**Product**
A brushless AC servo motor with a 100 mm square flange, a holding brake and a position encoder. It drives feed axes and robot joints.

**Who needs it**
Machine builders whose axes must stay put when the power fails.

**Rating**
- 1.5 kW at 2,000 rpm: 7.2 N m continuous, 20.5 N m peak, 3,000 rpm maximum
- 200 V class amplifier: up to 10 A rms continuous, 30 A peak
- Air at 40 °C, on a black aluminium plate 400 x 400 x 20 mm; winding below 155 °C

**Holding**
- Holds 7.2 N m without power; released by 90 V DC
- No more than 1 degree of free movement when held

**Feedback**
- 2,000 pulses a turn and an index, plus rotor position at power-up
- The amplifier offers 5 V and three signal pairs

**Fits to**
- Machine face made for IEC 60072 FF115 flanges; on the motor, a spigot 95 h7 and four 9 mm holes on a 115 mm circle
- M8 socket screws, fitted from the motor's side
- Shaft end 19 h6, reaching 40 mm from the flange face; keyway 6 x 30 mm; M6 thread in the end

**Shaft loads**
- 600 N across, 23 mm in front of the flange face
- 250 N along, either way

**Size and mass**
- At most 190 mm behind the flange face
- Cable outlets at most 30 mm beyond one side
- At most 7 kg

**Surroundings and service**
- Dust, water jets and oil mist: IP65
- Two cable tails, each at least 0.5 m
- A damaged power cable can be changed without opening the winding space

**Volume and maker**
- 6,000 a year
- We make small electric motors, with our own press, casting, machining and winding lines
- Our winders lay wire with a needle that needs a clear lane of 2.5 mm
- Final assembly is by hand, with simple fixtures

**Design reasoning**

**What the brief comes down to**

Power and speed give the torque: 1,500 W / 209 rad/s = 7.2 N m. Length is the scarce thing: winding, brake, bearings and encoder share 190 mm. The load cases are 20.5 N m at the shaft, 600 N across it, 250 N along it, and 7.2 N m held without power.

**1. Tooth coils, to keep the end turns short**

I choose twelve teeth and ten poles, with one coil on each tooth. The end turns build up only 4.7 mm over a 3.5 mm saddle. In a distributed winding the phases cross. Three layers of the same build, stacked along the shaft, add 9.4 mm an end and bring a 172 mm body to 191 mm.

The core is 65 mm long with a 56 mm bore. Its gap stress is T / (2πr²L), or 7.2 / (2π x 0.02775² x 0.065) = 23 kPa continuous and 65 kPa at peak. The coils leave 2.5 mm between them for the needle. A wedge then closes each slot.

**2. Thirty turns, between two limits**

I estimate 0.87 N m per ampere with 30 turns a tooth. Rated torque then takes 8.3 A. At 3,000 rpm the no-load line voltage is 0.87 x 314 / 1.73 = 158 V. With 24 turns the current is 10.3 A, above the limit; with 39 the voltage passes 200 V.

The rotor has two rows of ten neodymium magnets under a 0.3 mm glass band, which leaves 0.5 mm of air. Cogging repeats every 6 degrees, so the rows stand 3 degrees apart.

**3. A frame of five sections**

A single cast barrel needs draft. Over 66 mm, 1.5 degrees takes 1.7 mm a side, all to be bored away round the core. An extruded shell has an even section, so it goes round the core, with die castings before and behind it. Their lengths are 33, 66, 28, 15 and 30 mm, 172 mm in all.

Four M5 x 120 bolts clamp the front four sections and engage 8 mm of thread in the front bracket. They lie outside the O-rings, so their holes need no seals. The recessed corners have an 8 mm root radius almost concentric with the flange holes, which lets a 13 mm M8 head and its key pass.

**4. Holding and cooling the core**

The core is 0.09 mm larger than its seat. From 20 to 105 °C, aluminium outgrows steel by 11e-6 x 91 x 85 = 0.085 mm, so the shrink fit can only centre it. Two lanes of epoxy carry the torque and help the heat across. A pin sets the core's angle.

Hot copper loses 3 x 8.6² x 0.41 x 1.43 = 130 W. With iron, friction and brake I estimate 185 W in all.

**5. The brake in front of the rear bearing**

Behind the bearing, the brake's 32 mm would stand between bearing and encoder and put the code disc 42 mm from the bearing's middle. In front of it, that distance is 10.5 mm, and the sealed bearing and its plate keep brake dust from the optics.

Six springs of 80 N clamp a disc on two faces: 480 x 2 x 0.28 x 0.031 = 8.3 N m. A single face needs 830 N of spring force for 7.2 N m, too close to the 870 N that I estimate for the hot coil.

Free movement adds up from the spline (0.1 mm at radius 18), the armature's notches (0.15 at 38) and the key (0.02 at 10): 0.66 degrees.

**6. Shaft and bearings**

The rear 6202 locates the shaft. The front 6005 floats against a 90 N wave washer, so the shaft can grow with heat. Between bearing middles the span is 130.5 mm, and the load overhangs by 38 mm. The front bearing carries 600 x 168.5 / 130.5 = 775 N and the rear 175 N.

At the keyway's inner end I count only the 15.5 mm of round steel beneath it. Bending is 9,000 / 366 = 25 MPa and shear 20,500 / 731 = 28 MPa, together √(25² + 3 x 28²) = 55 MPa. A notch factor of 3 makes that 164 MPa, below the 250 MPa or so that C45 bears in reversed bending. The shoulder has less, 17 and 15 MPa.

**7. Encoder**

A 56 mm glass disc with 2,000 lines, an index and pole tracks runs in a slotted optical head. Three pairs can't carry six signals at once, so the board is to send the pole tracks briefly after power-up, then the counts. The disc's hub slides and turns on the shaft. Gap and zero are set with the head working, and two set screws lock them.

**8. Cables and sealing**

The power cable ends in a plug under a screwed outlet cap. Its socket sits in the gasket's grommet and keeps the window closed when the cap comes off. Earth has its own screw there. The screw's 4 mm hole goes through the housing's wall and would open the winding space with the screw out, so a 7 mm steel disc, bonded over it from inside, makes it blind. The encoder cable enters the rear cover.

Fluororubber O-rings, squeezed from 1.5 to 1.2 mm, seal the joints. The shaft seal is of the same rubber, since there is oil mist and heat.

**Making**

- **Front bracket, brake housing, bearing plate, rear cover:** die cast A380, drafted, with 0.6 mm left on faces to be turned.
- **Stator shell:** 6063-T6 extrusion; bolt holes and pin groove run its whole length.
- **Laminations:** 780,000 of each kind a year justify progressive dies. One rotor shape, turned over, serves both magnet rows.
- **End insulators, guard ring, brake bobbin:** moulded PPS-GF40, for heat. **Outlet cap:** moulded PBT-GF30. **Gasket:** moulded FKM.
- **Slot liners:** polyester film laminate, die cut and folded. **Wedges:** extruded PPSU, sawn.
- **Shaft:** C45, turned, milled, hardened under the seal, ground.
- **Brake:** plate and armature blanked and ground; magnet body and spacers turned; hub sintered; friction disc pressed, faced and broached; springs coiled.
- **Retainer, dust shield and earth hole's disc:** stamped galvanised steel; the disc is curved to the housing's wall. **Balance plates:** blanked brass. **Encoder hub:** turned brass. **Encoder board:** FR4, etched and fitted with its parts.
- **Bought:** bearings, seals, magnets, band, wire, code disc, optical head, connectors, glands, circlips, wave washer, key, pins and screws.

**Assembly and service**

1. Stack, insulate, wind, wedge and varnish the stator. Warm the shell, lay the epoxy and insert the core. Then turn the spigots, because the core swells the shell.
2. Build the rotor; band and balance it. Fit the brake hub and front bearing.
3. Slide the brake on with its coil fed, so that the disc is free. Add the rear bearing, its plate and the retainer.
4. Bond the disc over the earth screw's hole with epoxy. Stack bracket, stator and brake housing. Lower the rotor between centres, which resist the magnets' pull.
5. Tighten the tie bolts, press in the shaft seal, set the encoder, and close the cover and outlet.

To change the power cable, remove the cap's two screws, the plug and the earth screw. The socket and the disc behind the earth screw's hole keep the inside closed meanwhile. The encoder cable needs the rear cover off.

**Check against the brief**

- **7.2 N m continuous, 20.5 peak, 3,000 rpm:** to be tested. I estimate 7.5 N m at 8.6 A and 20.8 at 25.5 A; the peak has hardly any margin, and has to be worked out up to the amplifier's 30 A before release.
- **Current:** within 10 and 30 A by the same estimate; to be tested.
- **Winding below 155 °C:** to be tested; estimate 130 °C. On a bare, unpainted plate the shell may reach 120 °C, the limit of the cable glands.
- **Holding 7.2 N m:** missed for want of margin: 8.3 N m calculated, 8.0 when wear has doubled the gap. To be tested, since friction below about 0.25 would fail. That is too thin for a hanging axis, which would drop: before release, the springs must be sized on the lowest friction that the compound's maker guarantees, with the gap worn. The coil's hot pull has to be worked out again with them, since stronger springs cost release margin and wear allowance.
- **Release at 90 V:** to be tested.
- **Free movement:** 0.66 degrees of 1 as drawn, but not shown with tolerances: a key 0.03 mm under size, as h9 allows, plays in both keyways and adds 0.34. The fits of key, spline and notches must be tightened.
- **Feedback:** the disc has the 2,000 lines, index and pole tracks. Position at power-up isn't shown: the board's driver and switching circuit aren't in the model yet. They must be designed to suit the amplifier; the switching after power-up is then to be tested.
- **Flange and shaft end:** met: spigot 94.98 mm, four 9 mm holes on 115; shaft 18.99 mm, reaching 40, keyway 6 x 30, M6. The 19 mm seat is 36 mm long, then a shoulder.
- **Shaft loads:** met for the shaft; the rear bearing's retainer, which takes 250 + 90 N, is to be tested. With both loads at 2,000 rpm, that bearing carries 0.56 x 175 + 1.5 x 340 = 608 N, and a 7.65 kN bearing then lasts only (7,650 / 608)³ x 10⁶ / 120,000 = 16,600 h by calculation. The brief names no life, so the buyer must say whether that is enough.
- **Length:** met, 172 mm of 190. **Outlets:** met, 24.8 mm of 30; the encoder cable leaves sideways, so its bend needs more room.
- **Mass:** about 5.8 kg estimated; to be weighed.
- **IP65:** to be tested.
- **Tails:** met, over 0.6 m each for 0.5 asked. **Power cable change:** met; the socket closes the window, and the bonded disc closes the earth screw's hole.
- **Needle lane:** 2.5 mm between the finished coils, with nothing to spare; to be tested on the winder.
- **Assembly by hand:** to be tried, once the fixture that centres the rotor is designed.

There is no temperature sensor in the winding, so overload protection rests with the amplifier. The model still has the six 80 N brake springs.

design.py (build123d, millimetres) builds the pieces and their assembly, and ends with product, the parts list, where each made piece names the folder of its shop programs. Its other words: bodies: what moves as one, the first standing still; joins: how the copies of a body hold; joints: a tree, each at 0 in the pose drawn; after: joints that move first; flexible: thin and springy; stops: copies that meet at the end of a range; springs: their two ends; cables: drawn only; order: each copy with the way it comes from, and how far; show: about six seconds of the product at work; part_of: the larger machine; in_place: wound, tied or threaded where it sits; yearly: how many are made in a year; spec: the ratings, loads, sizes and flows of such a product; drives: what moves each axis; tools: tool points with their payload. Part 1 of 3:

FILE: design.py
"""AC servo motor: 100 mm flange, 1.5 kW, 12 teeth and 10 poles, with holding brake and incremental encoder.

The motor's own frame has z along the shaft, from the flange face to the rear, and +X toward the cable outlets.
Sizes that end in _Z are places along the shaft. Most pieces have their origin on the shaft's axis, at their front face.
"""
import functools
import math

from build123d import *


# ---- Body
FRAME = 100
LOBE = 32.5  # half of each flat side; the corners beyond it are recessed for the flange bolts
ROOT_R = 8
EDGE_R = 3
SHELL_Z = 33
HOUSING_Z = 99
PLATE_Z = 127
COVER_Z = 142
BODY_L = 172
DRAFT = 0.5  # on the outside of the die castings
CORE_DRAFT = 1.5  # on their inside
STOCK = 0.6  # cast on faces that are machined
LEAD_IN = 0.5
CAST_R = 0.6  # in the corners of cast seats
SPIGOT_D = 95  # the sections centre on each other
SPIGOT_L = 4
SPIGOT_PLAY = 0.04
ORING_CORD = 1.5
RECESS_L = SPIGOT_L + 1.2  # squeezes the O-ring by a fifth
BOLT_X, BOLT_Y = 44, 26.5  # one hole in each of the eight lobes
LOBE_POCKET_R, LOBE_TAIL_R, LOBE_TAIL_OUT, LOBE_TAIL_SIDE = 3.6, 1.6, 2.4, 6.5
TIE_HOLE = 5.5
SHELL_HOLE = 5.8  # ISO 273 coarse, since the shell's holes are extruded
TIE_BOLT_L = 120
TIE_SEAT_Z = 129.5
TIE_COUNTERBORE = 9
TIE_THREAD_Z, TIE_TAP_L = 17.5, 10

# ---- Front bracket. Pilot 95 h7 and four holes for M8 on a circle of 115: it fits an IEC 60072 FF115 face.
FLANGE_T = 9.5
FLANGE_CORNER = 6.5
FLANGE_CHAMFER, FLANGE_BACK_R = 0.6, 1
FLANGE_PCD = 115
FLANGE_HOLE = 9
EDGE_BREAK = 0.3  # on the mouths of the flange's holes
HEAD_SEAT_D, HEAD_SEAT_L = 15.5, 2  # behind the flange, for ISO 4762 M8 heads
PILOT_D = 95
PILOT_L = 3
POCKET_IN_R, POCKET_OUT_R = 28, 44
RIB_W = 13
POCKET_FLOOR_Z = 7
WEB_T = 4
BRACKET_ROOM_R = 45.2
FRONT_BOSS_R, FRONT_BOSS_Z = 27.3, 23
SEAL_OD, SEAL_W = 47, 7  # DIN 3760 AS 25 x 47 x 7
SEAL_FLOOR_Z = SEAL_W - PILOT_L
FRONT_BEARING = (25, 47, 12)  # 6005; its outer ring floats against a wave washer
FRONT_BEARING_Z = 9
WAVE_D, WAVE_BORE, WAVE_T, WAVE_H = 46.6, 39.2, 0.6, 2.2
FRONT_FLOOR_Z = FRONT_BEARING_Z - WAVE_H
FRONT_SHOULDER_D = 39

# ---- Stator
TEETH = 12
LAMINATION_T = 0.5
LAMINATIONS = 130
CORE_Z = 30
CORE_L = LAMINATIONS * LAMINATION_T
STATOR_OD, STATOR_BORE = 91, 56
STATOR_SHRINK = 0.09  # it centres the core; a hot shell grows as much, so two lanes of the seat are bonded with heat-conducting epoxy
BOND_LANES, BOND_W, BOND_DEPTH, BOND_RAMP = (40, 75), 10, 0.08, 1  # two lanes in the shell's bore carry the epoxy: their front edges, and sizes
CORE_PIN_D, CORE_PIN_L, CORE_PIN_SEAT, CORE_PIN_ANGLE = 1.5, 16, 1.6, 180  # ISO 2338, between the core and the shell; it clocks the core
CORE_PIN_R = 45.25  # its groove runs through both spigots, and stays inside the O-rings' seats
CORE_PIN_ROOM = 0.2  # the core's notch is that much deeper, since the groove is extruded
SHELL_BORE = 89
TOOTH_W = 7.2
TOOTH_IN, TOOTH_OUT = 29, 40.7  # the slot's room along a tooth, from the axis
SLOT_MOUTH = 3
SLOT_R = 0.5
INSULATOR_OD = 88
INSULATOR_T = 2.5  # the creepage from the winding to the core's end
LINER_T = 0.25
LINER_OVER = INSULATOR_T  # beyond each end of the core
WEDGE_T, WEDGE_STEM = 0.5, 0.6  # its head laps the liner's lips, for 2.9 of creepage, and its stem parts the two coils
SADDLE_H = 3.5
FENCE_H, FENCE_T = 8, 1.3
END_TURN = 4.7
COIL_PLAY = 0.05
COIL_IN, COIL_OUT = TOOTH_IN + LINER_T + WEDGE_T + COIL_PLAY, TOOTH_OUT - LINER_T - COIL_PLAY
COIL_GAP = 2.5  # between neighbours: the lane of the winding needle, down the whole slot
TURNS, WIRE_D = 30, 1.06  # 39% of the slot is copper; 0.41 ohm a phase
COIL_END_Z = CORE_Z + CORE_L + SADDLE_H + END_TURN
CRIMP_D, CRIMP_L, CRIMP_R = 3.6, 8, 38.5  # bare; a lead and a coil's end lie side by side in it, 2.1 mm2, or the star's three ends, 2.6 mm2
SLEEVE_D, SLEEVE_BORE, SLEEVE_L = 4.8, 3.7, 18

# ---- Shaft. The end is 19 h6 and stands 40 out from the flange face, with a DIN 6885 A keyway 6 x 3.5 and a DIN 332 D centre hole M6.
SHAFT_D, SHAFT_OUT = 19, 40
KEY_W, KEY_DEPTH = 6, 3.5
KEYWAY_L, KEYWAY_Z = 30, -23
KEYWAY_ANGLE = 132
END_TAP_L, END_CENTRE_D = 16, 10.5
SHOULDER_Z = -PILOT_L - 1  # square; a hub is drawn against it, clear of the pilot and the seal
H6 = 0.01  # under size on the shaft's end
K5 = 0.005  # over size on the bearing seats
SLIP = 0.03  # off the shaft where a hub slides on
PRESS = 0.04  # on the shaft where a plate is pressed on
COLLAR_D = 30
ROTOR_SEAT_D = 24
TAB_W, TAB_FLOOR = 4, 10.3  # the keyway of the rotor's laminations
HUB_SEAT_D = 20
SHAFT_CLIP_T, SHAFT_GROOVE_D, SHAFT_GROOVE_W = 1.2, 19, 1.3  # DIN 471, 20 x 1.2
BEARING_CLIP_T, BEARING_GROOVE_D, BEARING_GROOVE_W = 1, 14.3, 1.1  # DIN 471, 15 x 1
RELIEF_W, RELIEF_DEPTH = 2, 0.3  # for the grinding wheel
STUB_D, STUB_Z, SHAFT_END_Z = 8, 153.5, 167
STUB_PLAY, STUB_CENTRE_D = 0.02, 4

# ---- Rotor
POLES = 10
ROTOR_CORE_D = 47
ROTOR_RIB_W, ROTOR_RIB_H = 1.2, 0.8
ROW_OFFSET = 3  # half a period of the cogging
MAGNET_T, MAGNET_EDGE, MAGNET_ARC = 3.7, 3.5, 32.6
GLUE = 0.03
BAND_T = 0.3  # leaves 0.5 of air
BALANCE_D, BALANCE_T = 52, 3.04

# ---- Brake
WEB_Z = 140
MAGNET_BODY_D, MAGNET_BODY_BORE, MAGNET_BODY_L = 85, 24, 18.5
COIL_ROOM_IN, COIL_ROOM_OUT, COIL_ROOM_L = 22, 33.5, 14
BRAKE_PCD = 76
BRAKE_GAP = 0.15  # set by grinding the spacers to suit; at 150 C, and on a tenth less voltage, the coil pulls the armature in until wear has doubled it
ARMATURE_T, ARMATURE_BORE, ARMATURE_PLAY, NOTCH_R = 4.5, 30, 0.15, 2
DISC_D, DISC_FACE_D, DISC_T = 68, 56, 4
DISC_BOSS_D, DISC_BOSS_L, DISC_RECESS = 46, 5, 1
BRAKE_PLATE_D, BRAKE_PLATE_BORE, BRAKE_PLATE_T, BRAKE_EAR_R = 72, 50, 4.5, 5.7
GUARD_D, GUARD_BORE, GUARD_PLAY, GUARD_DRAFT = 74.5, 70, 0.2, 1
GUARD_SLIT = 0.6  # to the armature: more than the disc wears, and less than the thinnest lead
GUARD_SKIRT_L, GUARD_SKIRT_CUT_R = 2, 11
SPACER_D, SPACER_BORE = 7, 4.2
SPACER_L = BRAKE_GAP + ARMATURE_T + DISC_T
MAGNET_BODY_Z = WEB_Z - MAGNET_BODY_L
ARMATURE_Z = MAGNET_BODY_Z - BRAKE_GAP - ARMATURE_T
DISC_Z = ARMATURE_Z - DISC_T
BRAKE_PLATE_Z = DISC_Z - BRAKE_PLATE_T
SPACER_ANGLES = (60, 180, 300)
SPRING_ANGLES = (30, 90, 150, 210, 270, 330)
SPRING_D, SPRING_WIRE, SPRING_COILS, SPRING_FITTED, SPRING_FREE = 6.5, 1.2, 6, 13, 16.4  # 80 N each
SPRING_POCKET = 6.8
LEAD_SLOT_W, LEAD_SLOT_L = 5, 6
BOBBIN_WALL, BOBBIN_L, BOBBIN_PLAY = 0.9, 13.7, 0.15
BOBBIN_ROOT_R, BOBBIN_MOUTH_R = 0.5, 1.5  # inside and outside, where the flanges meet the core
HUB_Z, HUB_L = 99.5, 16
HUB_KEY_L, HUB_KEY_DEPTH = 14, 2.8
SPLINE_TEETH, SPLINE_D, SPLINE_H, SPLINE_FLANK = 24, 36, 1.5, 30  # straight flanks
SPLINE_PLAY, SPLINE_TIP_PLAY, SPLINE_LEAD_IN = 0.1, 0.2, 1  # with the play of armature and key, the braked shaft has under 0.7 degrees of lash
SHIELD_D, SHIELD_BORE, SHIELD_T, SHIELD_SEAT_D, SHIELD_SEAT_L = 28.8, 21, 0.46, 29, 1

# ---- Brake housing, bearing plate and rear cover, inside
HOUSING_ROOM_R = 44.5
PAD_X = 49.5  # the milled face under the outlet cap
WINDOW_D, WINDOW_Y = 14, 4.5
EARTH_Y, EARTH_Z = -8, 118
EARTH_COVER_D = 7  # a disc of the dust shield's strip; it makes the earth thread blind, and stays clear of the window and the O-ring's seat
PLATE_ROOM_R = 45.2
WEB_BACK_Z = 143.5
REGISTER_L = 2
REAR_BEARING = (15, 35, 11)  # 6202; it locates the shaft, between the brake and the encoder
REAR_BEARING_Z = WEB_Z
RETAINER_Z = REAR_BEARING_Z + REAR_BEARING[2]
REAR_BOSS_R, REAR_BOSS_Z = 21.5, RETAINER_Z - 0.15  # the outer ring stands proud, so that the retainer clamps it on the magnet body
RETAINER_D, RETAINER_BORE, RETAINER_T = 42, 29, 1.9
RETAINER_PCD, RETAINER_LUG_D, RETAINER_TAP_L = 45, 9.2, 7
COVER_SPIGOT_D, COVER_SPIGOT_L = 92, 5.5
COVER_GROOVE_D, COVER_GROOVE_W, COVER_GROOVE_Z = 89.6, 2, 144  # squeezes the O-ring by a fifth, and is three quarters full
COVER_WALL = 3
COVER_EDGE_R = 2
COVER_SEAT_Z, COVER_COUNTERBORE = 165, 7.5
GLAND_Y, GLAND_Z, GLAND_SEAT_X, GLAND_SEAT_D = -12, 160, 49.4, 19
GLAND_THREAD_L, GLAND_PAD_W = 7, 16

# ---- Encoder
CODE_DISC_D, CODE_DISC_BORE, CODE_DISC_T, CODE_DISC_Z = 56, 14.5, 1, 156
ENCODER_HUB_D, ENCODER_HUB_L, ENCODER_FLANGE_D, ENCODER_FLANGE_T = 14, 13, 24, 1.5
DISC_LAND_D, DISC_BED = 18, 0.15  # the glass lies on the land, clear of the neck; round the land, a bed of elastic adhesive takes the brass's growth
HUB_SCREW_Z, HUB_SCREW_L, HUB_SCREW_ANGLES = 165, 3, (0, 90)
BOARD_D, BOARD_T, BOARD_Z, BOARD_FLAT, BOARD_EYE = 75, 1.6, 160, 28, 16
EYE_SLIDE = 6  # the eye is a slot, so that the disc can be slid into the head
POST_R, POST_D = 33, 6.5
POST_ANGLES = (45, 165, 285)
DOWEL_D, DOWEL_L, DOWEL_OUT, DOWEL_HOLE, DOWEL_POST_D = 2, 6, 2, 2.1, 5.5  # ISO 2338
DOWEL_ANGLES = (105, 255)
HEAD_ANGLE, HEAD_R = 225, 28  # the optical head; it is soldered in a jig that stands in the board's dowel holes
HEAD_L, HEAD_W, HEAD_H, HEAD_THROAT, HEAD_SLOT = 11, 14, 9, 6.5, 2
SOCKET_X, SOCKET_Y = 18, GLAND_Y
SOCKET_L, SOCKET_W, SOCKET_H = 9.4, 20, 6.4

# ---- Outlet cap and cables
CAP_Z = (HOUSING_Z + PLATE_Z) / 2
CAP_L, CAP_W, CAP_FOOT_T = 27, 50, 2.9
HOOD_W, HOOD_R, HOOD_AXIS = 32, 12, 11.7
CAP_WALL, CAP_FRONT_WALL = 2.5, 4
CAP_ROOT_R = CAP_WALL / 2  # in the corners between its walls
CAP_BOSS_D, CAP_BOSS_L = 21, 3
CAP_SCREW_Y = 20.5
GASKET_T, GASKET_GAP, GASKET_W = 2, 1.6, 35  # the cap's two heels stop the squeeze at a fifth
GROMMET_BORE, GROMMET_L = 12, 5
POWER_SOCKET_D, POWER_FLANGE_D, POWER_FLANGE_T, POWER_SHROUD_H = 12.3, 14, 1.2, 4  # the grommet grips its body
POWER_PLUG_D, POWER_NOSE_L, POWER_WAYS_R = 10, 8, 2.7
ELBOW_D, ELBOW_H, ELBOW_L, ELBOW_TURN = 8, 10.3, 7, 22  # the plug's outlet is keyed toward the gland
POWER_CABLE_D, ENCODER_CABLE_D = 8, 6.5
PHASE_CORE_D, BRAKE_CORE_D, SIGNAL_CORE_D, JUMPER_D = 1.8, 1, 1, 1.5
PLUG_PITCH, PLUG_REACH = 2, 7.5

FOOT = (Align.CENTER, Align.CENTER, Align.MIN)
HANG = (Align.CENTER, Align.CENTER, Align.MAX)
OVER = Rot(180, 0, 0)


def polar(r, angle):
    return r * math.cos(math.radians(angle)), r * math.sin(math.radians(angle))


def lean(length, angle=CORE_DRAFT):
    """What a wall gains over that length by its draft."""
    return length * math.tan(math.radians(angle))


TIE_BOLTS = [(BOLT_X, BOLT_Y), (-BOLT_Y, BOLT_X), (-BOLT_X, -BOLT_Y), (BOLT_Y, -BOLT_X)]
COVER_SCREWS = [(x, -y) for x, y in TIE_BOLTS]
FLANGE_HOLES = [polar(FLANGE_PCD / 2, 45 + 90 * k) for k in range(4)]
SPACERS = [polar(BRAKE_PCD / 2, a) for a in SPACER_ANGLES]
SPRINGS = [polar(BRAKE_PCD / 2, a) for a in SPRING_ANGLES]
POSTS = [polar(POST_R, a) for a in POST_ANGLES]
DOWELS = [polar(POST_R, a) for a in DOWEL_ANGLES]
RETAINER_SCREWS = [polar(RETAINER_PCD / 2, a) for a in POST_ANGLES]
CORE_PIN = polar(CORE_PIN_R, CORE_PIN_ANGLE)


# ======================================================================== sketches and holes


def section(points):
    """The half section of a round piece, from corners (r, z) or (r, z, radius)."""
    with BuildSketch(Plane.XZ, mode=Mode.PRIVATE) as half:
        with BuildLine():
            Polyline(*[p[:2] for p in points], close=True)
        make_face()
        for r, z, radius in (p for p in points if len(p) == 3):
            fillet(half.vertices().sort_by_distance((r, z, 0))[0], radius)
    return half.sketch


def ring(inner_d, outer_d, z0, z1):
    return section([(inner_d / 2, z0), (outer_d / 2, z0), (outer_d / 2, z1), (inner_d / 2, z1)])


def body_outline(inset=0.0):
    """The square with recessed corners that all five sections share."""
    with BuildSketch(mode=Mode.PRIVATE) as outline:
        Rectangle(FRAME - 2 * inset, 2 * (LOBE - inset))
        Rectangle(2 * (LOBE - inset), FRAME - 2 * inset)
        fillet([v for v in outline.vertices() if abs(abs(v.X) - abs(v.Y)) < 0.01], ROOT_R + inset)
        fillet([v for v in outline.vertices() if max(abs(v.X), abs(v.Y)) > FRAME / 2 - inset - 0.01], EDGE_R - inset)
    return outline.sketch


def flange_outline(inset=0.0):
    with BuildSketch(mode=Mode.PRIVATE) as outline:
        Rectangle(FRAME - 2 * inset, FRAME - 2 * inset)
        chamfer(outline.vertices(), FLANGE_CORNER)
        fillet(outline.vertices(), EDGE_R)
    return outline.sketch


PITCH = {3: 0.5, 4: 0.7, 5: 0.8, 6: 1.0}


def drill_depth(d, tap_l):
    """Full depth of the core hole under a blind thread."""
    return tap_l + 2 * PITCH[d]


def tapped(d, tap_l):
    """A blind tapped hole, from z = 0 down."""
    core, depth = (d - PITCH[d]) / 2, drill_depth(d, tap_l)
    with BuildPart(mode=Mode.PRIVATE) as hole:
        revolve(section([(0, 0), (d / 2, 0), (d / 2, -tap_l), (core, -tap_l), (core, -depth), (0, -depth - lean(core, 31))]), Axis.Z)
    return hole.part


def core_pin(d, length):
    """A tapered pin of the die, d across at z = 0, that reaches down."""
    with BuildPart(mode=Mode.PRIVATE) as pin:
        Cone(d / 2 - lean(length), d / 2, length, align=HANG)
    return pin.part


def lobe_pockets(lobes):
    """Pear-shaped pockets that core out the lobes round those holes."""
    with BuildSketch(mode=Mode.PRIVATE) as pockets:
        for x, y in lobes:
            out, side = (Vector(math.copysign(1, x), 0), Vector(0, math.copysign(1, y))) if abs(x) > abs(y) else (Vector(0, math.copysign(1, y)), Vector(math.copysign(1, x), 0))
            belly, tail = Vector(x, y) + (out + side) * 0.4, Vector(x, y) + out * LOBE_TAIL_OUT - side * LOBE_TAIL_SIDE
            along = (tail - belly).normalized()
            turn = math.degrees(math.acos((LOBE_POCKET_R - LOBE_TAIL_R) / (tail - belly).length))
            left, right = along.rotate(Axis.Z, turn), along.rotate(Axis.Z, -turn)
            with BuildLine():
                ThreePointArc(belly + left * LOBE_POCKET_R, belly - along * LOBE_POCKET_R, belly + right * LOBE_POCKET_R)
                ThreePointArc(tail + right * LOBE_TAIL_R, tail + along * LOBE_TAIL_R, tail + left * LOBE_TAIL_R)
                for flank in (left, right):
                    Line(belly + flank * LOBE_POCKET_R, tail + flank * LOBE_TAIL_R)
            make_face()
    return pockets.sketch


def recess(z, way):
    """The turned seat for a spigot and its O-ring, from a face at z inward (way = 1 or -1), as (r, z)."""
    r = SPIGOT_D / 2
    return [(r + LEAD_IN, z), (r, z + way * LEAD_IN), (r, z + way * RECESS_L), (HOUSING_ROOM_R - 1, z + way * RECESS_L)]


def spigot(z, way):
    """The turned spigot that stands out of a face at z (way = 1 or -1), from its end to its root."""
    r, end = (SPIGOT_D - SPIGOT_PLAY) / 2, z + way * SPIGOT_L
    return [(r - 0.3, end), (r, end - way * 0.3), (r, z)]


def bore(d, z0, z1):
    """A turned seat from its mouth at z0 to its shoulder at z1, with a lead-in."""
    return [(d / 2 + LEAD_IN, z0), (d / 2, z0 + math.copysign(LEAD_IN, z1 - z0)), (d / 2, z1)]


# ======================================================================== housings

REACH = FRAME * 0.75  # beyond the flange's corners


@functools.cache
def cast_front_bracket():
    top, front, floor = SHELL_Z + STOCK, -PILOT_L - STOCK, POCKET_FLOOR_Z + WEB_T
    seat_r, shoulder_r, recess_r = FRONT_BEARING[1] / 2 - 0.3, FRONT_SHOULDER_D / 2 - STOCK, SPIGOT_D / 2 - 0.4
    ledge, boss = SHELL_Z - RECESS_L + STOCK, FRONT_BOSS_Z + STOCK
    with BuildPart() as casting:
        extrude(Pos(0, 0, -STOCK) * flange_outline(), amount=FLANGE_T + STOCK, taper=DRAFT)
        fillet(casting.faces().sort_by(Axis.Z)[-1].edges(), FLANGE_BACK_R)
        extrude(Pos(0, 0, -STOCK) * body_outline(), amount=top + STOCK, taper=DRAFT)
        with Locations((0, 0, front)):
            Cone(PILOT_D / 2 + 0.4, PILOT_D / 2 + 0.6, PILOT_L, align=FOOT)
        # room for the winding's end turns, round the bearing boss
        revolve(section([(0, top), (recess_r, top), (recess_r - lean(RECESS_L), ledge, CAST_R), (BRACKET_ROOM_R + lean(ledge - floor), ledge), (BRACKET_ROOM_R, floor, 1.5),
                         (FRONT_BOSS_R + lean(boss - floor), floor, 1.5), (FRONT_BOSS_R, boss), (seat_r, boss), (seat_r - lean(boss - FRONT_FLOOR_Z), FRONT_FLOOR_Z + STOCK, CAST_R),
                         (shoulder_r + 0.2, FRONT_FLOOR_Z + STOCK), (shoulder_r, SEAL_FLOOR_Z - STOCK), (seat_r - 0.3, SEAL_FLOOR_Z - STOCK, CAST_R), (seat_r, front), (0, front)]), Axis.Z, mode=Mode.SUBTRACT)
        # four pockets in the pilot
        with BuildPart(mode=Mode.SUBTRACT) as cores:
            with BuildSketch(Plane.XY.offset(front)) as pockets:
                Circle(POCKET_OUT_R)
                Circle(POCKET_IN_R, mode=Mode.SUBTRACT)
                for angle in (45, -45):
                    Rectangle(FRAME, RIB_W, rotation=angle, mode=Mode.SUBTRACT)
                fillet(pockets.vertices(), 1.5)
            extrude(amount=POCKET_FLOOR_Z - front, taper=2)
            fillet(cores.edges().group_by(Axis.Z)[-1], 0.8)
        # the ribs between them are cored from behind
        with BuildSketch(Plane.XY.offset(floor + 2)):
            with PolarLocations(37.5, 4, 45):
                RectangleRounded(15, RIB_W - 4, 1.5)
        extrude(amount=-floor - 2, taper=2, mode=Mode.SUBTRACT)
        with Locations(*[(x, y, FLANGE_T) for x, y in FLANGE_HOLES]):
            add(core_pin(FLANGE_HOLE - 0.6, FLANGE_T + STOCK), mode=Mode.SUBTRACT)
            add(core_pin(HEAD_SEAT_D, HEAD_SEAT_L), mode=Mode.SUBTRACT)
        # the lobes are cored; in four of them the tie bolts' threads lie under the pocket
        extrude(Pos(0, 0, top) * lobe_pockets(COVER_SCREWS), amount=top - WEB_T, dir=(0, 0, -1), taper=1, mode=Mode.SUBTRACT)
        extrude(Pos(0, 0, top) * lobe_pockets(TIE_BOLTS), amount=top - TIE_THREAD_Z, dir=(0, 0, -1), taper=1, mode=Mode.SUBTRACT)
        with Locations(*[(x, y, TIE_THREAD_Z) for x, y in TIE_BOLTS]):
            add(core_pin(3.9, TIE_THREAD_Z - WEB_T - 1), mode=Mode.SUBTRACT)
        with Locations(Pos(0, 0, TIE_THREAD_Z)):
            with PolarLocations(0, 4):
                with Locations((BOLT_X + LOBE_TAIL_OUT, BOLT_Y - LOBE_TAIL_SIDE)):
                    add(core_pin(2.65, TIE_THREAD_Z - POCKET_FLOOR_Z - 0.8), mode=Mode.SUBTRACT)
    return casting.part


PILOT_TURN = [(PILOT_D / 2 - H6 - LEAD_IN, -PILOT_L), (PILOT_D / 2 - H6, LEAD_IN - PILOT_L), (PILOT_D / 2 - H6, 0)]
SEAL_BORE = bore(SEAL_OD, -PILOT_L, SEAL_FLOOR_Z)
FRONT_BEARING_BORE = [*bore(FRONT_BEARING[1], FRONT_BOSS_Z, FRONT_FLOOR_Z), (FRONT_SHOULDER_D / 2, FRONT_FLOOR_Z), (FRONT_SHOULDER_D / 2, SEAL_FLOOR_Z)]


def make_front_bracket():
    front, top = -PILOT_L - 1, SHELL_Z + 1
    with BuildPart() as bracket:
        add(cast_front_bracket())
        revolve(section([(0, front), (0, SEAL_FLOOR_Z), *SEAL_BORE[::-1], *PILOT_TURN, (REACH, 0), (REACH, front)]), Axis.Z, mode=Mode.SUBTRACT)
        revolve(section([(0, top), (REACH, top), (REACH, SHELL_Z), *recess(SHELL_Z, -1), (FRONT_BOSS_R + 1, SHELL_Z - RECESS_L), (FRONT_BOSS_R + 1, FRONT_BOSS_Z),
                         *FRONT_BEARING_BORE, (0, SEAL_FLOOR_Z)]), Axis.Z, mode=Mode.SUBTRACT)
        face = bracket.faces().filter_by(Plane.XY).sort_by_distance((FRAME / 2 - 1, FRAME / 3, 0))[0]
        chamfer(face.outer_wire().edges(), FLANGE_CHAMFER)
        with Locations(*[Pos(x, y) * OVER for x, y in FLANGE_HOLES]):
            CounterSinkHole(FLANGE_HOLE / 2, FLANGE_HOLE / 2 + EDGE_BREAK, FLANGE_T, 90)
        with Locations(*[(x, y, TIE_THREAD_Z) for x, y in TIE_BOLTS]):
            add(tapped(5, TIE_TAP_L), mode=Mode.SUBTRACT)
    return bracket.part


SHELL_L = HOUSING_Z - SHELL_Z
CORE_BORE = bore(STATOR_OD, SHELL_L + SPIGOT_L, CORE_Z - SHELL_Z)


def bond_lane(z):
    """A shallow lane in the core's seat, from its rear edge to its front edge."""
    r, front = STATOR_OD / 2, z - SHELL_Z
    return [(r, front + BOND_W), (r + BOND_DEPTH, front + BOND_W - BOND_RAMP), (r + BOND_DEPTH, front + BOND_RAMP), (r, front)]


BONDED_BORE = [*CORE_BORE[:-1], *[corner for z in BOND_LANES[::-1] for corner in bond_lane(z)], CORE_BORE[-1]]


def shell_profile():
    """The extruded section."""
    with BuildSketch(mode=Mode.PRIVATE) as profile:
        add(body_outline())
        Circle(SHELL_BORE / 2, mode=Mode.SUBTRACT)
        with Locations(*TIE_BOLTS, *COVER_SCREWS):
            Circle(SHELL_HOLE / 2, mode=Mode.SUBTRACT)
        with PolarLocations(CORE_PIN_R - CORE_PIN_D, 1, CORE_PIN_ANGLE):
            SlotCenterToCenter(2 * CORE_PIN_D, CORE_PIN_SEAT, mode=Mode.SUBTRACT)
    return profile.sketch


def make_stator_shell():
    """The core swells it, so the spigots and joint faces are turned to size with the core in."""
    with BuildPart() as shell:
        extrude(Pos(0, 0, -SPIGOT_L) * shell_profile(), amount=SHELL_L + 2 * SPIGOT_L)
        for z, way in ((0, -1), (SHELL_L, 1)):
            revolve(section([*spigot(z, way), (REACH, z), (REACH, z + way * SPIGOT_L)]), Axis.Z, mode=Mode.SUBTRACT)
        revolve(section([(0, BONDED_BORE[0][1]), *BONDED_BORE, (0, BONDED_BORE[-1][1])]), Axis.Z, mode=Mode.SUBTRACT)
    return shell.part


HOUSING_L = PLATE_Z - HOUSING_Z
CAP_TAP_L = 6.5


@functools.cache
def cast_brake_housing():
    top, ledge, recess_r = HOUSING_L + STOCK, RECESS_L - STOCK, SPIGOT_D / 2 - 0.4
    with BuildPart() as casting:
        extrude(Pos(0, 0, -STOCK) * body_outline(), amount=top + STOCK, taper=DRAFT)
        revolve(section([(0, -STOCK), (recess_r, -STOCK), (recess_r - lean(RECESS_L), ledge, CAST_R), (HOUSING_ROOM_R, ledge), (HOUSING_ROOM_R + lean(HOUSING_L - 2 * ledge), HOUSING_L - ledge),
                         (recess_r - lean(RECESS_L), HOUSING_L - ledge, CAST_R), (recess_r, top), (0, top)]), Axis.Z, mode=Mode.SUBTRACT)
        # the bolt holes are cored from both ends
        for place in (Pos(0, 0, top), Pos(0, 0, -STOCK) * OVER):
            with Locations(*[Pos(x, y) * place for x, y in TIE_BOLTS + COVER_SCREWS]):
                add(core_pin(TIE_HOLE + 0.7, HOUSING_L / 2 + STOCK), mode=Mode.SUBTRACT)
    return casting.part


def make_brake_housing():
    pad = Plane((PAD_X, 0, CAP_Z - HOUSING_Z), x_dir=(0, 1, 0), z_dir=(1, 0, 0))
    with BuildPart() as housing:
        add(cast_brake_housing())
        for z, way in ((0, 1), (HOUSING_L, -1)):
            revolve(section([(HOUSING_ROOM_R - 1, z - way), (REACH, z - way), (REACH, z), *recess(z, way)]), Axis.Z, mode=Mode.SUBTRACT)
        # the seat of the outlet cap, with the power socket's window and the earth thread
        with Locations(pad):
            Box(FRAME, HOUSING_L, 2, align=FOOT, mode=Mode.SUBTRACT)
            with Locations((WINDOW_Y, 0)):
                Cylinder(WINDOW_D / 2, 10, align=HANG, mode=Mode.SUBTRACT)
            with Locations((EARTH_Y, EARTH_Z - CAP_Z)):
                Cylinder(2, 10, align=HANG, mode=Mode.SUBTRACT)
            with Locations((CAP_SCREW_Y, 0), (-CAP_SCREW_Y, 0)):
                add(tapped(3, CAP_TAP_L), mode=Mode.SUBTRACT)
    return housing.part


def make_earth_hole_cover():
    """A disc, curved to the housing's wall, that shuts the earth thread from inside. Its origin is the housing's."""
    ledge, angle = RECESS_L - STOCK, math.degrees(math.asin(EARTH_Y / HOUSING_ROOM_R))
    wall = [(HOUSING_ROOM_R, ledge), (HOUSING_ROOM_R + lean(HOUSING_L - 2 * ledge), HOUSING_L - ledge)]
    with BuildPart() as cover:
        revolve(section([*wall, *[(r - SHIELD_T, z) for r, z in wall[::-1]]]), Axis.Z)
        with Locations(Rot(0, 0, angle) * Pos(0, 0, EARTH_Z - HOUSING_Z) * Rot(0, 90, 0)):
            Cylinder(EARTH_COVER_D / 2, FRAME / 2, align=FOOT, mode=Mode.INTERSECT)
    return cover.part


PLATE_L = COVER_Z - PLATE_Z
POST_TAP_L = 7.5
PLATE_POCKET_L = 6


@functools.cache
def cast_bearing_plate():
    front, top, web, boss = -SPIGOT_L - STOCK, PLATE_L + STOCK, WEB_Z - PLATE_Z - STOCK, REAR_BOSS_Z - PLATE_Z + STOCK
    back, rim = WEB_BACK_Z - PLATE_Z, PLATE_L + COVER_SPIGOT_L
    seat_r, register_r, rim_r = REAR_BEARING[1] / 2 - 0.3, MAGNET_BODY_D / 2 - 0.4, COVER_SPIGOT_D / 2
    with BuildPart() as casting:
        extrude(Pos(0, 0, -STOCK) * body_outline(), amount=top + STOCK, taper=DRAFT)
        # spigots, bearing boss and the room for the brake
        revolve(section([(0, front), (SPIGOT_D / 2 + 0.3, front), (SPIGOT_D / 2 + 0.5, -STOCK), (rim_r + 0.5, top), (rim_r + 0.3, rim), (rim_r - 2.8, rim), (rim_r - 3, back, 1),
                         (REAR_BOSS_R + lean(boss - back), back, 1), (REAR_BOSS_R, boss), (0, boss)]), Axis.Z)
        revolve(section([(0, front), (PLATE_ROOM_R + lean(web - front), front), (PLATE_ROOM_R, web, 1), (seat_r, web), (seat_r - lean(boss - web), boss), (0, boss)]), Axis.Z, mode=Mode.SUBTRACT)
        # four pads that centre the brake
        with BuildSketch(Plane.XY.offset(web + 0.5)):
            with PolarLocations(register_r + 2.5, 4, 45):
                RectangleRounded(5, 5, 1)
        extrude(amount=-REGISTER_L - 0.5, taper=3)
        # bosses for the retainer's screws, and posts for the encoder board's screws and dowels, each tied to the bearing boss by a rib
        post_l = BOARD_Z - PLATE_Z + STOCK - back
        for places, d, height in ((RETAINER_SCREWS, POST_D, boss - back), (POSTS, POST_D, post_l), (DOWELS, DOWEL_POST_D, post_l)):
            with Locations(*[(x, y, back) for x, y in places]):
                Cone(d / 2 + lean(height), d / 2, height, align=FOOT)
        with BuildSketch(Plane.XY.offset(back)):
            with Locations(*[Rot(0, 0, a) * Pos(POST_R, 0) for a in POST_ANGLES + DOWEL_ANGLES]):
                Rectangle(POST_R - REAR_BOSS_R + 1, 3, align=(Align.MAX, Align.CENTER))
        extrude(amount=boss - back - 2.5, taper=CORE_DRAFT)
        seat = TIE_SEAT_Z - PLATE_Z
        with Locations(*[(x, y, top) for x, y in TIE_BOLTS]):
            add(core_pin(TIE_COUNTERBORE - 0.6, top - seat - STOCK), mode=Mode.SUBTRACT)
            add(core_pin(TIE_HOLE, top + STOCK), mode=Mode.SUBTRACT)
        with Locations(*[(x, y, top) for x, y in COVER_SCREWS]):
            add(core_pin(3.1, top - PLATE_POCKET_L), mode=Mode.SUBTRACT)
        extrude(Pos(0, 0, -STOCK) * lobe_pockets(COVER_SCREWS), amount=PLATE_POCKET_L + STOCK, dir=(0, 0, 1), taper=2, mode=Mode.SUBTRACT)
    return casting.part


BRAKE_REGISTER = bore(MAGNET_BODY_D, WEB_Z - PLATE_Z - REGISTER_L - STOCK, WEB_Z - PLATE_Z)
REAR_BEARING_BORE = bore(REAR_BEARING[1], REAR_BOSS_Z - PLATE_Z, WEB_Z - PLATE_Z)
REAR_BOSS_FACE_D = RETAINER_PCD + RETAINER_LUG_D + 1
COVER_SPIGOT = [(COVER_SPIGOT_D / 2 - 0.05 - LEAD_IN, PLATE_L + COVER_SPIGOT_L), (COVER_SPIGOT_D / 2 - 0.05, PLATE_L + COVER_SPIGOT_L - LEAD_IN), (COVER_SPIGOT_D / 2 - 0.05, PLATE_L)]


def make_bearing_plate():
    post_top, boss_top = BOARD_Z - PLATE_Z, REAR_BOSS_Z - PLATE_Z
    with BuildPart() as plate:
        add(cast_bearing_plate())
        revolve(section([(0, -SPIGOT_L - 1), (0, -SPIGOT_L), *spigot(0, -1), (REACH, 0), (REACH, -SPIGOT_L - 1)]), Axis.Z, mode=Mode.SUBTRACT)
        revolve(section([(0, BRAKE_REGISTER[0][1]), *BRAKE_REGISTER, *REAR_BEARING_BORE[::-1], (REAR_BOSS_FACE_D / 2, boss_top), (REAR_BOSS_FACE_D / 2, boss_top + 1), (0, boss_top + 1)]),
                Axis.Z, mode=Mode.SUBTRACT)
        revolve(section([*COVER_SPIGOT, (REACH, PLATE_L), (REACH, PLATE_L + COVER_SPIGOT_L)]), Axis.Z, mode=Mode.SUBTRACT)
        revolve(ring(COVER_GROOVE_D, FRAME, COVER_GROOVE_Z - PLATE_Z, COVER_GROOVE_Z - PLATE_Z + COVER_GROOVE_W), Axis.Z, mode=Mode.SUBTRACT)
        revolve(ring(0, FRAME, post_top, post_top + 1), Axis.Z, mode=Mode.SUBTRACT)
        with Locations(*[(x, y, post_top) for x, y in POSTS]):
            add(tapped(3, POST_TAP_L), mode=Mode.SUBTRACT)
        with Locations(*[(x, y, post_top) for x, y in DOWELS]):
            Hole(DOWEL_D / 2, DOWEL_L - DOWEL_OUT + LEAD_IN)
        with Locations(*[(x, y, boss_top) for x, y in RETAINER_SCREWS]):
            add(tapped(3, RETAINER_TAP_L), mode=Mode.SUBTRACT)
        with Locations(*[(x, y, PLATE_L) for x, y in TIE_BOLTS]):
            CounterBoreHole(TIE_HOLE / 2, TIE_COUNTERBORE / 2, COVER_Z - TIE_SEAT_Z, depth=PLATE_L)
        with Locations(*[(x, y, PLATE_L) for x, y in COVER_SCREWS]):
            Hole(2, PLATE_L - PLATE_POCKET_L)  # M4
        with Locations(*[(x, y, WEB_BACK_Z - PLATE_Z) for x, y in SPACERS]):
            Hole(2.25, WEB_BACK_Z - WEB_Z)
    return plate.part


def retainer_outline():
    """A ring with three lugs, which bears on the rear bearing's outer ring only."""
    with BuildSketch(mode=Mode.PRIVATE) as outline:
        Circle(RETAINER_D / 2)
        with Locations(*RETAINER_SCREWS):
            Circle(RETAINER_LUG_D / 2)
        fillet([v for v in outline.vertices() if abs(math.hypot(v.X, v.Y) - RETAINER_D / 2) < 0.01 and abs(v.Y) > 0.01], 2)
        Circle(RETAINER_BORE / 2, mode=Mode.SUBTRACT)
        with Locations(*RETAINER_SCREWS):
            Circle(1.7, mode=Mode.SUBTRACT)
    return outline.sketch


def make_bearing_retainer():
    with BuildPart() as retainer:
        extrude(retainer_outline(), amount=RETAINER_T)
    return retainer.part


COVER_L = BODY_L - COVER_Z
COVER_BORE = [(COVER_SPIGOT_D / 2 + LEAD_IN, 0), (COVER_SPIGOT_D / 2, 3 * LEAD_IN), (COVER_SPIGOT_D / 2, COVER_SPIGOT_L + LEAD_IN)]  # a shallow lead-in for the O-ring


@functools.cache
def cast_rear_cover():
    room_r, roof, seat = COVER_SPIGOT_D / 2 - 0.4, COVER_L - COVER_WALL, COVER_L - BODY_L + COVER_SEAT_Z
    with BuildPart() as casting:
        extrude(Pos(0, 0, -STOCK) * body_outline(), amount=COVER_L + STOCK, taper=DRAFT)
        fillet(casting.faces().sort_by(Axis.Z)[-1].edges(), COVER_EDGE_R)
        # the encoder's room, the screws' counterbores and the cored lobes
        revolve(section([(0, -STOCK), (room_r, -STOCK), (room_r - lean(roof), roof, 2), (0, roof)]), Axis.Z, mode=Mode.SUBTRACT)
        # a pad gives the gland's thread its whole length
        with BuildSketch(Plane.XY.offset(roof + LEAD_IN)):
            with Locations((GLAND_SEAT_X - GLAND_THREAD_L - LEAD_IN, GLAND_Y)):
                RectangleRounded(GLAND_THREAD_L - 2, GLAND_PAD_W, 1.5, align=(Align.MIN, Align.CENTER))
        extrude(amount=roof + LEAD_IN - (GLAND_Z - COVER_Z - GLAND_PAD_W / 2), dir=(0, 0, -1), taper=CORE_DRAFT)
        with Locations(*[(x, y, COVER_L) for x, y in COVER_SCREWS]):
            add(core_pin(COVER_COUNTERBORE + 0.4, COVER_L - seat), mode=Mode.SUBTRACT)
        with Locations(*[Pos(x, y, -STOCK) * OVER for x, y in COVER_SCREWS]):
            add(core_pin(5.6, seat + STOCK), mode=Mode.SUBTRACT)
        with Locations(*[Pos(x, y, -STOCK) * OVER for x, y in TIE_BOLTS]):
            add(core_pin(6.5, roof), mode=Mode.SUBTRACT)
    return casting.part


def make_rear_cover():
    seat = Plane((GLAND_SEAT_X, GLAND_Y, GLAND_Z - COVER_Z), z_dir=(1, 0, 0))
    with BuildPart() as cover:
        add(cast_rear_cover())
        revolve(section([(0, -1), (REACH, -1), (REACH, 0), *COVER_BORE, (0, COVER_BORE[-1][1])]), Axis.Z, mode=Mode.SUBTRACT)
        # spot face and M12 x 1.5 thread for the encoder cable's gland
        with Locations(seat):
            Cylinder(GLAND_SEAT_D / 2, 2, align=FOOT, mode=Mode.SUBTRACT)
            Cylinder(6, 12, align=HANG, mode=Mode.SUBTRACT)
    return cover.part


def hood_outline(inset, x):
    """The outlet cap's hood across the shaft: a round crown on flanks that lean."""
    half, r = HOOD_W / 2 - inset, HOOD_R - inset
    turn = math.degrees(math.acos(r / math.hypot(half, HOOD_AXIS)) - math.atan2(HOOD_AXIS, half))
    y, z = polar(r, turn)
    with BuildSketch(Plane.YZ.offset(x), mode=Mode.PRIVATE) as outline:
        with BuildLine():
            Polyline((-y, HOOD_AXIS + z), (-half, 0), (half, 0), (y, HOOD_AXIS + z))
            ThreePointArc((y, HOOD_AXIS + z), (0, HOOD_AXIS + r), (-y, HOOD_AXIS + z))
        make_face()
    return outline.sketch


def cap_foot_outline():
    with BuildSketch(mode=Mode.PRIVATE) as outline:
        RectangleRounded(CAP_L, CAP_W, 4)
        with Locations((0, CAP_SCREW_Y), (0, -CAP_SCREW_Y)):
            Circle(1.7, mode=Mode.SUBTRACT)
    return outline.sketch


def cap_room():
    with BuildPart(mode=Mode.PRIVATE) as room:
        extrude(hood_outline(CAP_WALL, -CAP_L / 2), amount=CAP_L)
        with BuildSketch():
            with Locations(((CAP_FRONT_WALL - CAP_WALL) / 2, 0)):
                Rectangle(CAP_L - CAP_FRONT_WALL - CAP_WALL, CAP_W)
        extrude(amount=HOOD_AXIS + HOOD_R, taper=1, mode=Mode.INTERSECT)
        fillet([e for e in room.edges() if e.center().Z > 1 and e.bounding_box().size.X < 1], CAP_ROOT_R)
    return room.part


def moulded_outlet_cap(hole_d):
    """Its sealing face lies on z = 0, between two heels, and the gland's boss points to -x."""
    front = Plane((-CAP_L / 2, 0, HOOD_AXIS), z_dir=(-1, 0, 0))
    with BuildPart() as cap:
        extrude(hood_outline(0, -CAP_L / 2), amount=CAP_L)
        with BuildSketch():
            with Locations((-CAP_L / 2, 0)):
                Rectangle(2 * CAP_L, CAP_W)
        extrude(amount=HOOD_AXIS + HOOD_R, taper=1, mode=Mode.INTERSECT)
        extrude(cap_foot_outline(), amount=CAP_FOOT_T)
        fillet([e for e in cap.edges().filter_by(Axis.X) if abs(e.center().Z - CAP_FOOT_T) < 0.01 and abs(e.center().Y) < HOOD_W / 2], CAP_ROOT_R)
        with BuildSketch():
            add(cap_foot_outline())
            Rectangle(CAP_L, GASKET_W + 1, mode=Mode.SUBTRACT)
        extrude(amount=-GASKET_GAP)
        with Locations(front):
            Cone(CAP_BOSS_D / 2 + 0.1, CAP_BOSS_D / 2, CAP_BOSS_L, align=FOOT)
            with Locations((0, 0, CAP_BOSS_L)):
                Cylinder(hole_d / 2, CAP_BOSS_L + CAP_FRONT_WALL + 1, align=HANG, mode=Mode.SUBTRACT)
        add(cap_room(), mode=Mode.SUBTRACT)
    return cap.part


def make_outlet_cap():
    return moulded_outlet_cap(16)


def make_cap_gasket():
    """A sheet under the cap, with a grommet that holds the power socket in its window and an opening for the earth lug."""
    with BuildPart() as gasket:
        with BuildSketch():
            RectangleRounded(CAP_L, GASKET_W, 1)
            with Locations((EARTH_Z - CAP_Z - 2.2, -EARTH_Y)):
                RectangleRounded(14, 9.4, 3, mode=Mode.SUBTRACT)
        extrude(amount=GASKET_T)
        with Locations((0, -WINDOW_Y)):
            Cylinder(WINDOW_D / 2, GROMMET_L, align=HANG)
            Cylinder(GROMMET_BORE / 2, 4 * GROMMET_L, mode=Mode.SUBTRACT)
    return gasket.part


# ======================================================================== stator

HALF_PITCH = 180 / TEETH


def on_flank(u, v):
    """A point beside a tooth (u along it, v across), seen from the middle of the slot, which lies on +X."""
    c, s = polar(1, HALF_PITCH)
    return u * c + v * s, v * c - u * s


def short_of_middle(u, gap):
    """How far across from the tooth's middle a point at u lies, that stays that gap short of the slot's middle."""
    c, s = polar(1, HALF_PITCH)
    return (u * s - gap) / c


def mirrored(side):
    """The corners on the slot's other side, on the way back."""
    return [(x, -y) for x, y in side[::-1]]


TIP_V = short_of_middle(TOOTH_IN, SLOT_MOUTH / 2)


def slot_outline():
    """One slot with its mouth."""
    side = [(STATOR_BORE / 2 - 2, -SLOT_MOUTH / 2), on_flank(TOOTH_IN, TIP_V), on_flank(TOOTH_IN, TOOTH_W / 2), on_flank(TOOTH_OUT, TOOTH_W / 2)]
    with BuildSketch(mode=Mode.PRIVATE) as slot:
        Polygon(*side, on_flank(TOOTH_OUT, short_of_middle(TOOTH_OUT, 0)), *mirrored(side), align=None)
        fillet([v for v in slot.vertices() if abs(v.Y) > SLOT_MOUTH or abs(v.Y) < 0.01], SLOT_R)
    return slot.sketch


def slotted_ring(outer_d, inner_d):
    with BuildSketch(mode=Mode.PRIVATE) as outline:
        Circle(outer_d / 2)
        Circle(inner_d / 2, mode=Mode.SUBTRACT)
        with PolarLocations(0, TEETH, HALF_PITCH):
            add(slot_outline(), mode=Mode.SUBTRACT)
    return outline.sketch


def stator_outline():
    with BuildSketch(mode=Mode.PRIVATE) as outline:
        add(slotted_ring(STATOR_OD + STATOR_SHRINK, STATOR_BORE))
        with PolarLocations(CORE_PIN_R - CORE_PIN_ROOM + CORE_PIN_D, 1, CORE_PIN_ANGLE):
            SlotCenterToCenter(2 * CORE_PIN_D, CORE_PIN_SEAT, mode=Mode.SUBTRACT)
    return outline.sketch


def make_stator_lamination():
    with BuildPart() as lamination:
        extrude(stator_outline(), amount=LAMINATION_T)
    return lamination.part


def liner_corners(inset):
    """The liner's way round a slot, that far inside the iron. Its lips cover the tooth tips up to the mouth."""
    flank, inner, outer = TOOTH_W / 2 + inset, TOOTH_IN + inset, TOOTH_OUT - inset
    side = [on_flank(inner, TIP_V), on_flank(inner, flank), on_flank(outer, flank)]
    return [*side, on_flank(outer, short_of_middle(outer, 0)), *mirrored(side)]


def make_slot_liner():
    with BuildPart() as liner:
        with BuildSketch():
            with BuildLine():
                FilletPolyline(*liner_corners(0), radius=SLOT_R)
                FilletPolyline(*liner_corners(LINER_T), radius=SLOT_R - LINER_T)
                for end in (0, -1):
                    Line(liner_corners(0)[end], liner_corners(LINER_T)[end])
            make_face()
        extrude(amount=CORE_L + 2 * LINER_OVER)
    return liner.part


def wedge_outline():
    """A T: the head lies on the liner's lips and shuts the mouth, and the stem stands between the two coils."""
    under, over, edge = TOOTH_IN + LINER_T, TOOTH_IN + LINER_T + WEDGE_T, TOOTH_W / 2 + SLOT_R
    side = [on_flank(under, edge), on_flank(over, edge), *[on_flank(u, short_of_middle(u, WEDGE_STEM / 2)) for u in (over, COIL_OUT)]]
    with BuildSketch(mode=Mode.PRIVATE) as outline:
        Polygon(on_flank(under, short_of_middle(under, 0)), *side, *mirrored(side), align=None)
    return outline.sketch


def make_slot_wedge():
    """It is pushed in from the core's end, down the needle's lane, once the coils are wound."""
    with BuildPart() as wedge:
        extrude(wedge_outline(), amount=CORE_L + 2 * LINER_OVER)
    return wedge.part


def make_end_insulator():
    """It lies on the core's end, with a saddle on each tooth and fences that keep the turns off rotor, wedges and shell."""
    fence = COIL_IN - COIL_PLAY - FENCE_T / 2
    with BuildPart() as insulator:
        extrude(slotted_ring(INSULATOR_OD, STATOR_BORE + 0.2), amount=INSULATOR_T)
        with BuildPart(mode=Mode.PRIVATE) as tooth:
            with BuildSketch(Plane.YZ.offset(fence)) as saddle:
                Rectangle(TOOTH_W, SADDLE_H, align=(Align.CENTER, Align.MIN))
                fillet(saddle.vertices().group_by(Axis.Y)[-1], SADDLE_H - INSULATOR_T)
            extrude(amount=TOOTH_OUT + FENCE_T / 2 - fence)
            with BuildSketch(Plane.XY.offset(INSULATOR_T)):
                with Locations((fence, 0)):
                    RectangleRounded(FENCE_T, TOOTH_W - 0.4, 0.4)
                with Locations((TOOTH_OUT + FENCE_T / 2, 0)):
                    RectangleRounded(FENCE_T, 2 * TOOTH_W, 0.4)
            extrude(amount=FENCE_H - INSULATOR_T, taper=1)
        with PolarLocations(0, TEETH):
            add(tooth.part)
    return insulator.part


def make_stator_coil():
    """The turns on the tooth at +X, which fill their half of each slot up to the needle's lane."""
    window = CORE_L + 2 * SADDLE_H
    with BuildPart() as coil:
        for u in (COIL_IN, COIL_OUT):
            with BuildSketch(Plane((u, 0, CORE_L / 2), x_dir=(0, 1, 0), z_dir=(1, 0, 0))):
                RectangleRounded(2 * short_of_middle(u, COIL_GAP / 2), window + 2 * END_TURN, END_TURN)
        loft(ruled=True)
        with BuildSketch(Plane((0, 0, CORE_L / 2), x_dir=(0, 1, 0), z_dir=(1, 0, 0))):
            RectangleRounded(TOOTH_W + 2 * (LINER_T + COIL_PLAY), window, SADDLE_H - INSULATOR_T)
        extrude(amount=TOOTH_OUT, mode=Mode.SUBTRACT)
    return coil.part


def make_crimp_terminal():
    with BuildPart() as crimp:
        Cylinder(CRIMP_D / 2, CRIMP_L, rotation=(90, 0, 0))
        chamfer(crimp.edges().filter_by(GeomType.CIRCLE), 0.3)
    return crimp.part


def make_crimp_sleeve():
    with BuildPart() as sleeve:
        Cylinder(SLEEVE_D / 2, SLEEVE_L, rotation=(90, 0, 0))
        Cylinder(SLEEVE_BORE / 2, SLEEVE_L, rotation=(90, 0, 0), mode=Mode.SUBTRACT)
    return sleeve.part


# ======================================================================== shaft and rotor

COLLAR_Z, COLLAR_END_Z = FRONT_BEARING_Z + FRONT_BEARING[2], CORE_Z - BALANCE_T
HUB_CLIP_Z = HUB_Z + HUB_L
HUB_KEY_Z = HUB_Z + HUB_L / 2
END_R, FRONT_SEAT_R, REAR_SEAT_R = (SHAFT_D - H6) / 2, (FRONT_BEARING[0] + K5) / 2, (REAR_BEARING[0] + K5) / 2

ROTOR_SEAT_R, HUB_SEAT_R, STUB_R = (ROTOR_SEAT_D + PRESS) / 2, (HUB_SEAT_D - SLIP) / 2, (STUB_D - STUB_PLAY) / 2


def shaft_front(grind=0.0):
    """From the output end to the collar, with that much left to grind. The shoulder has a lead-in for the seal's lips."""
    return [(END_R + grind - 0.7, -SHAFT_OUT), (END_R + grind, 0.7 - SHAFT_OUT), (END_R + grind, SHOULDER_Z - grind), (FRONT_SEAT_R + grind - 0.4, SHOULDER_Z - grind),
            (FRONT_SEAT_R + grind, SHOULDER_Z + 0.7), (FRONT_SEAT_R + grind, COLLAR_Z), (COLLAR_D / 2 - 0.3, COLLAR_Z), (COLLAR_D / 2, COLLAR_Z + 0.3)]


def shaft_rear(grind=0.0):
    """From the encoder's stub to the collar."""
    return [(STUB_R - LEAD_IN, SHAFT_END_Z), (STUB_R + grind, SHAFT_END_Z - LEAD_IN - grind), (STUB_R + grind, STUB_Z), (REAR_SEAT_R - 0.3, STUB_Z), (REAR_SEAT_R + grind, STUB_Z - 0.3 - grind),
            (REAR_SEAT_R + grind, REAR_BEARING_Z), (HUB_SEAT_R - LEAD_IN, REAR_BEARING_Z), (HUB_SEAT_R, REAR_BEARING_Z - LEAD_IN), (HUB_SEAT_R, HUB_Z),
            (ROTOR_SEAT_R - 0.3, HUB_Z), (ROTOR_SEAT_R + grind, HUB_Z - 0.6 - 2 * grind), (ROTOR_SEAT_R + grind, COLLAR_END_Z), (COLLAR_D / 2, COLLAR_END_Z)]


# (floor diameter, front edge, width): circlip grooves and the reliefs beside the ground shoulders
FRONT_GROOVES = [(FRONT_BEARING[0] - 2 * RELIEF_DEPTH, COLLAR_Z - RELIEF_W, RELIEF_W)]
REAR_GROOVES = [(BEARING_GROOVE_D, RETAINER_Z, BEARING_GROOVE_W), (REAR_BEARING[0] - 2 * RELIEF_DEPTH, REAR_BEARING_Z, RELIEF_W), (SHAFT_GROOVE_D, HUB_CLIP_Z, SHAFT_GROOVE_W)]
# (floor from the axis, middle, length, width): the output's keyway, which is empty, the rotor's and the brake hub's
KEYWAYS = [(SHAFT_D / 2 - KEY_DEPTH, KEYWAY_Z, KEYWAY_L, KEY_W), (TAB_FLOOR, (CORE_Z + HUB_Z) / 2, HUB_Z - CORE_Z + TAB_W + 1, TAB_W), (HUB_SEAT_D / 2 - KEY_DEPTH, HUB_KEY_Z, HUB_KEY_L, KEY_W)]


def make_shaft():
    """Its origin lies level with the flange face."""
    with BuildPart() as shaft:
        revolve(section([(0, -SHAFT_OUT), *shaft_front(), *shaft_rear()[::-1], (0, SHAFT_END_Z)]), Axis.Z)
        for floor_d, z, width in FRONT_GROOVES + REAR_GROOVES:
            revolve(ring(floor_d, COLLAR_D, z, z + width), Axis.Z, mode=Mode.SUBTRACT)
        for floor, z, length, width in KEYWAYS:
            with BuildSketch(Plane.YZ.offset(floor)):
                with Locations((0, z)):
                    SlotOverall(length, width, rotation=90)
            extrude(amount=KEY_W, mode=Mode.SUBTRACT)
        with Locations(Pos(0, 0, -SHAFT_OUT) * OVER):
            add(tapped(6, END_TAP_L), mode=Mode.SUBTRACT)
            Cone(0, END_CENTRE_D / 2, lean(END_CENTRE_D / 2, 60), align=HANG, mode=Mode.SUBTRACT)
        with Locations((0, 0, SHAFT_END_Z)):
            Cone(0, STUB_CENTRE_D / 2, lean(STUB_CENTRE_D / 2, 60), align=HANG, mode=Mode.SUBTRACT)
    return shaft.part


def rotor_outline():
    """The ribs stand half the rows' offset beside the tab, so the second row is the same lamination turned over."""
    with BuildSketch(mode=Mode.PRIVATE) as outline:
        Circle(ROTOR_CORE_D / 2)
        with PolarLocations(ROTOR_CORE_D / 2, POLES, ROW_OFFSET / 2):
            RectangleRounded(2 * ROTOR_RIB_H, ROTOR_RIB_W, 0.3)
        Circle(ROTOR_SEAT_R + GLUE, mode=Mode.SUBTRACT)
        with Locations((TAB_FLOOR + 0.2, 0)):
            RectangleRounded(TAB_W, TAB_W - 0.06, 0.4, align=(Align.MIN, Align.CENTER))
    return outline.sketch


def make_rotor_lamination():
    with BuildPart() as lamination:
        extrude(rotor_outline(), amount=LAMINATION_T)
    return lamination.part


def make_magnet():
    """A crowned arc, about +X."""
    inner, half = ROTOR_CORE_D / 2 + GLUE, MAGNET_ARC / 2
    with BuildPart() as magnet:
        with BuildSketch():
            with BuildLine():
                back = ThreePointArc(polar(inner, -half), (inner, 0), polar(inner, half))
                crown = ThreePointArc(polar(inner + MAGNET_EDGE, -half), (ROTOR_CORE_D / 2 + MAGNET_T, 0), polar(inner + MAGNET_EDGE, half))
                for end in (0, 1):
                    Line(back @ end, crown @ end)
            make_face()
        extrude(amount=CORE_L / 2 - 0.1)
    return magnet.part


def make_tube(inner_d, outer_d, length):
    with BuildPart() as tube:
        revolve(ring(inner_d, outer_d, 0, length), Axis.Z)
    return tube.part


def make_magnet_band():
    return make_tube(ROTOR_CORE_D + 2 * MAGNET_T, ROTOR_CORE_D + 2 * (MAGNET_T + BAND_T), CORE_L)


def make_balance_plate():
    return make_tube(ROTOR_SEAT_D, BALANCE_D, BALANCE_T)


# ======================================================================== brake


def spline_outline(play=0.0, tip_play=0.0):
    """The friction disc's splined hole; less the play, the hub that drives it."""
    root, tip = (SPLINE_D - SPLINE_H - tip_play) / 2, (SPLINE_D + SPLINE_H - tip_play) / 2
    half = (math.pi * SPLINE_D / SPLINE_TEETH / 2 - play) / 2
    flank = [(r, lean(r - SPLINE_D / 2, SPLINE_FLANK) - half) for r in (root - 0.3, tip)]
    with BuildSketch(mode=Mode.PRIVATE) as outline:
        Circle(root)
        with PolarLocations(0, SPLINE_TEETH, 180 / SPLINE_TEETH):
            Polygon(*flank, *mirrored(flank), align=None)
        fillet([v for v in outline.vertices() if abs(v.Y) > 0.01], 0.25)
    return outline.sketch


def hub_outline():
    return spline_outline(SPLINE_PLAY, 2 * SPLINE_TIP_PLAY)


def hub_bore_outline(stock):
    with BuildSketch(mode=Mode.PRIVATE) as outline:
        Circle(HUB_SEAT_D / 2 - stock)
        RectangleRounded(HUB_SEAT_D / 2 + HUB_KEY_DEPTH, KEY_W + 0.02, 0.25, align=(Align.MIN, Align.CENTER))
    return outline.sketch


def pressed_brake_hub(stock):
    """With that much left in the bore to ream."""
    land = (SPLINE_D - SPLINE_H) / 2 - SPLINE_TIP_PLAY - 0.2  # each end is a cone that centres the disc; it stops short of the teeth, so that its punch has no feather edge
    with BuildPart() as hub:
        extrude(hub_outline(), amount=HUB_L)
        for z, way in ((0, 1), (HUB_L, -1)):
            revolve(section([(land - SPLINE_LEAD_IN, z), (land, z + way * SPLINE_LEAD_IN), (SPLINE_D, z + way * SPLINE_LEAD_IN), (SPLINE_D, z)]), Axis.Z, mode=Mode.SUBTRACT)
            revolve(section([(0, z), (HUB_SEAT_D / 2 + 0.6, z), (HUB_SEAT_D / 2 + 0.2, z + 0.4 * way), (0, z + 0.4 * way)]), Axis.Z, mode=Mode.SUBTRACT)
        extrude(hub_bore_outline(stock), amount=HUB_L, mode=Mode.SUBTRACT)
    return hub.part


def make_brake_hub():
    return pressed_brake_hub(0)
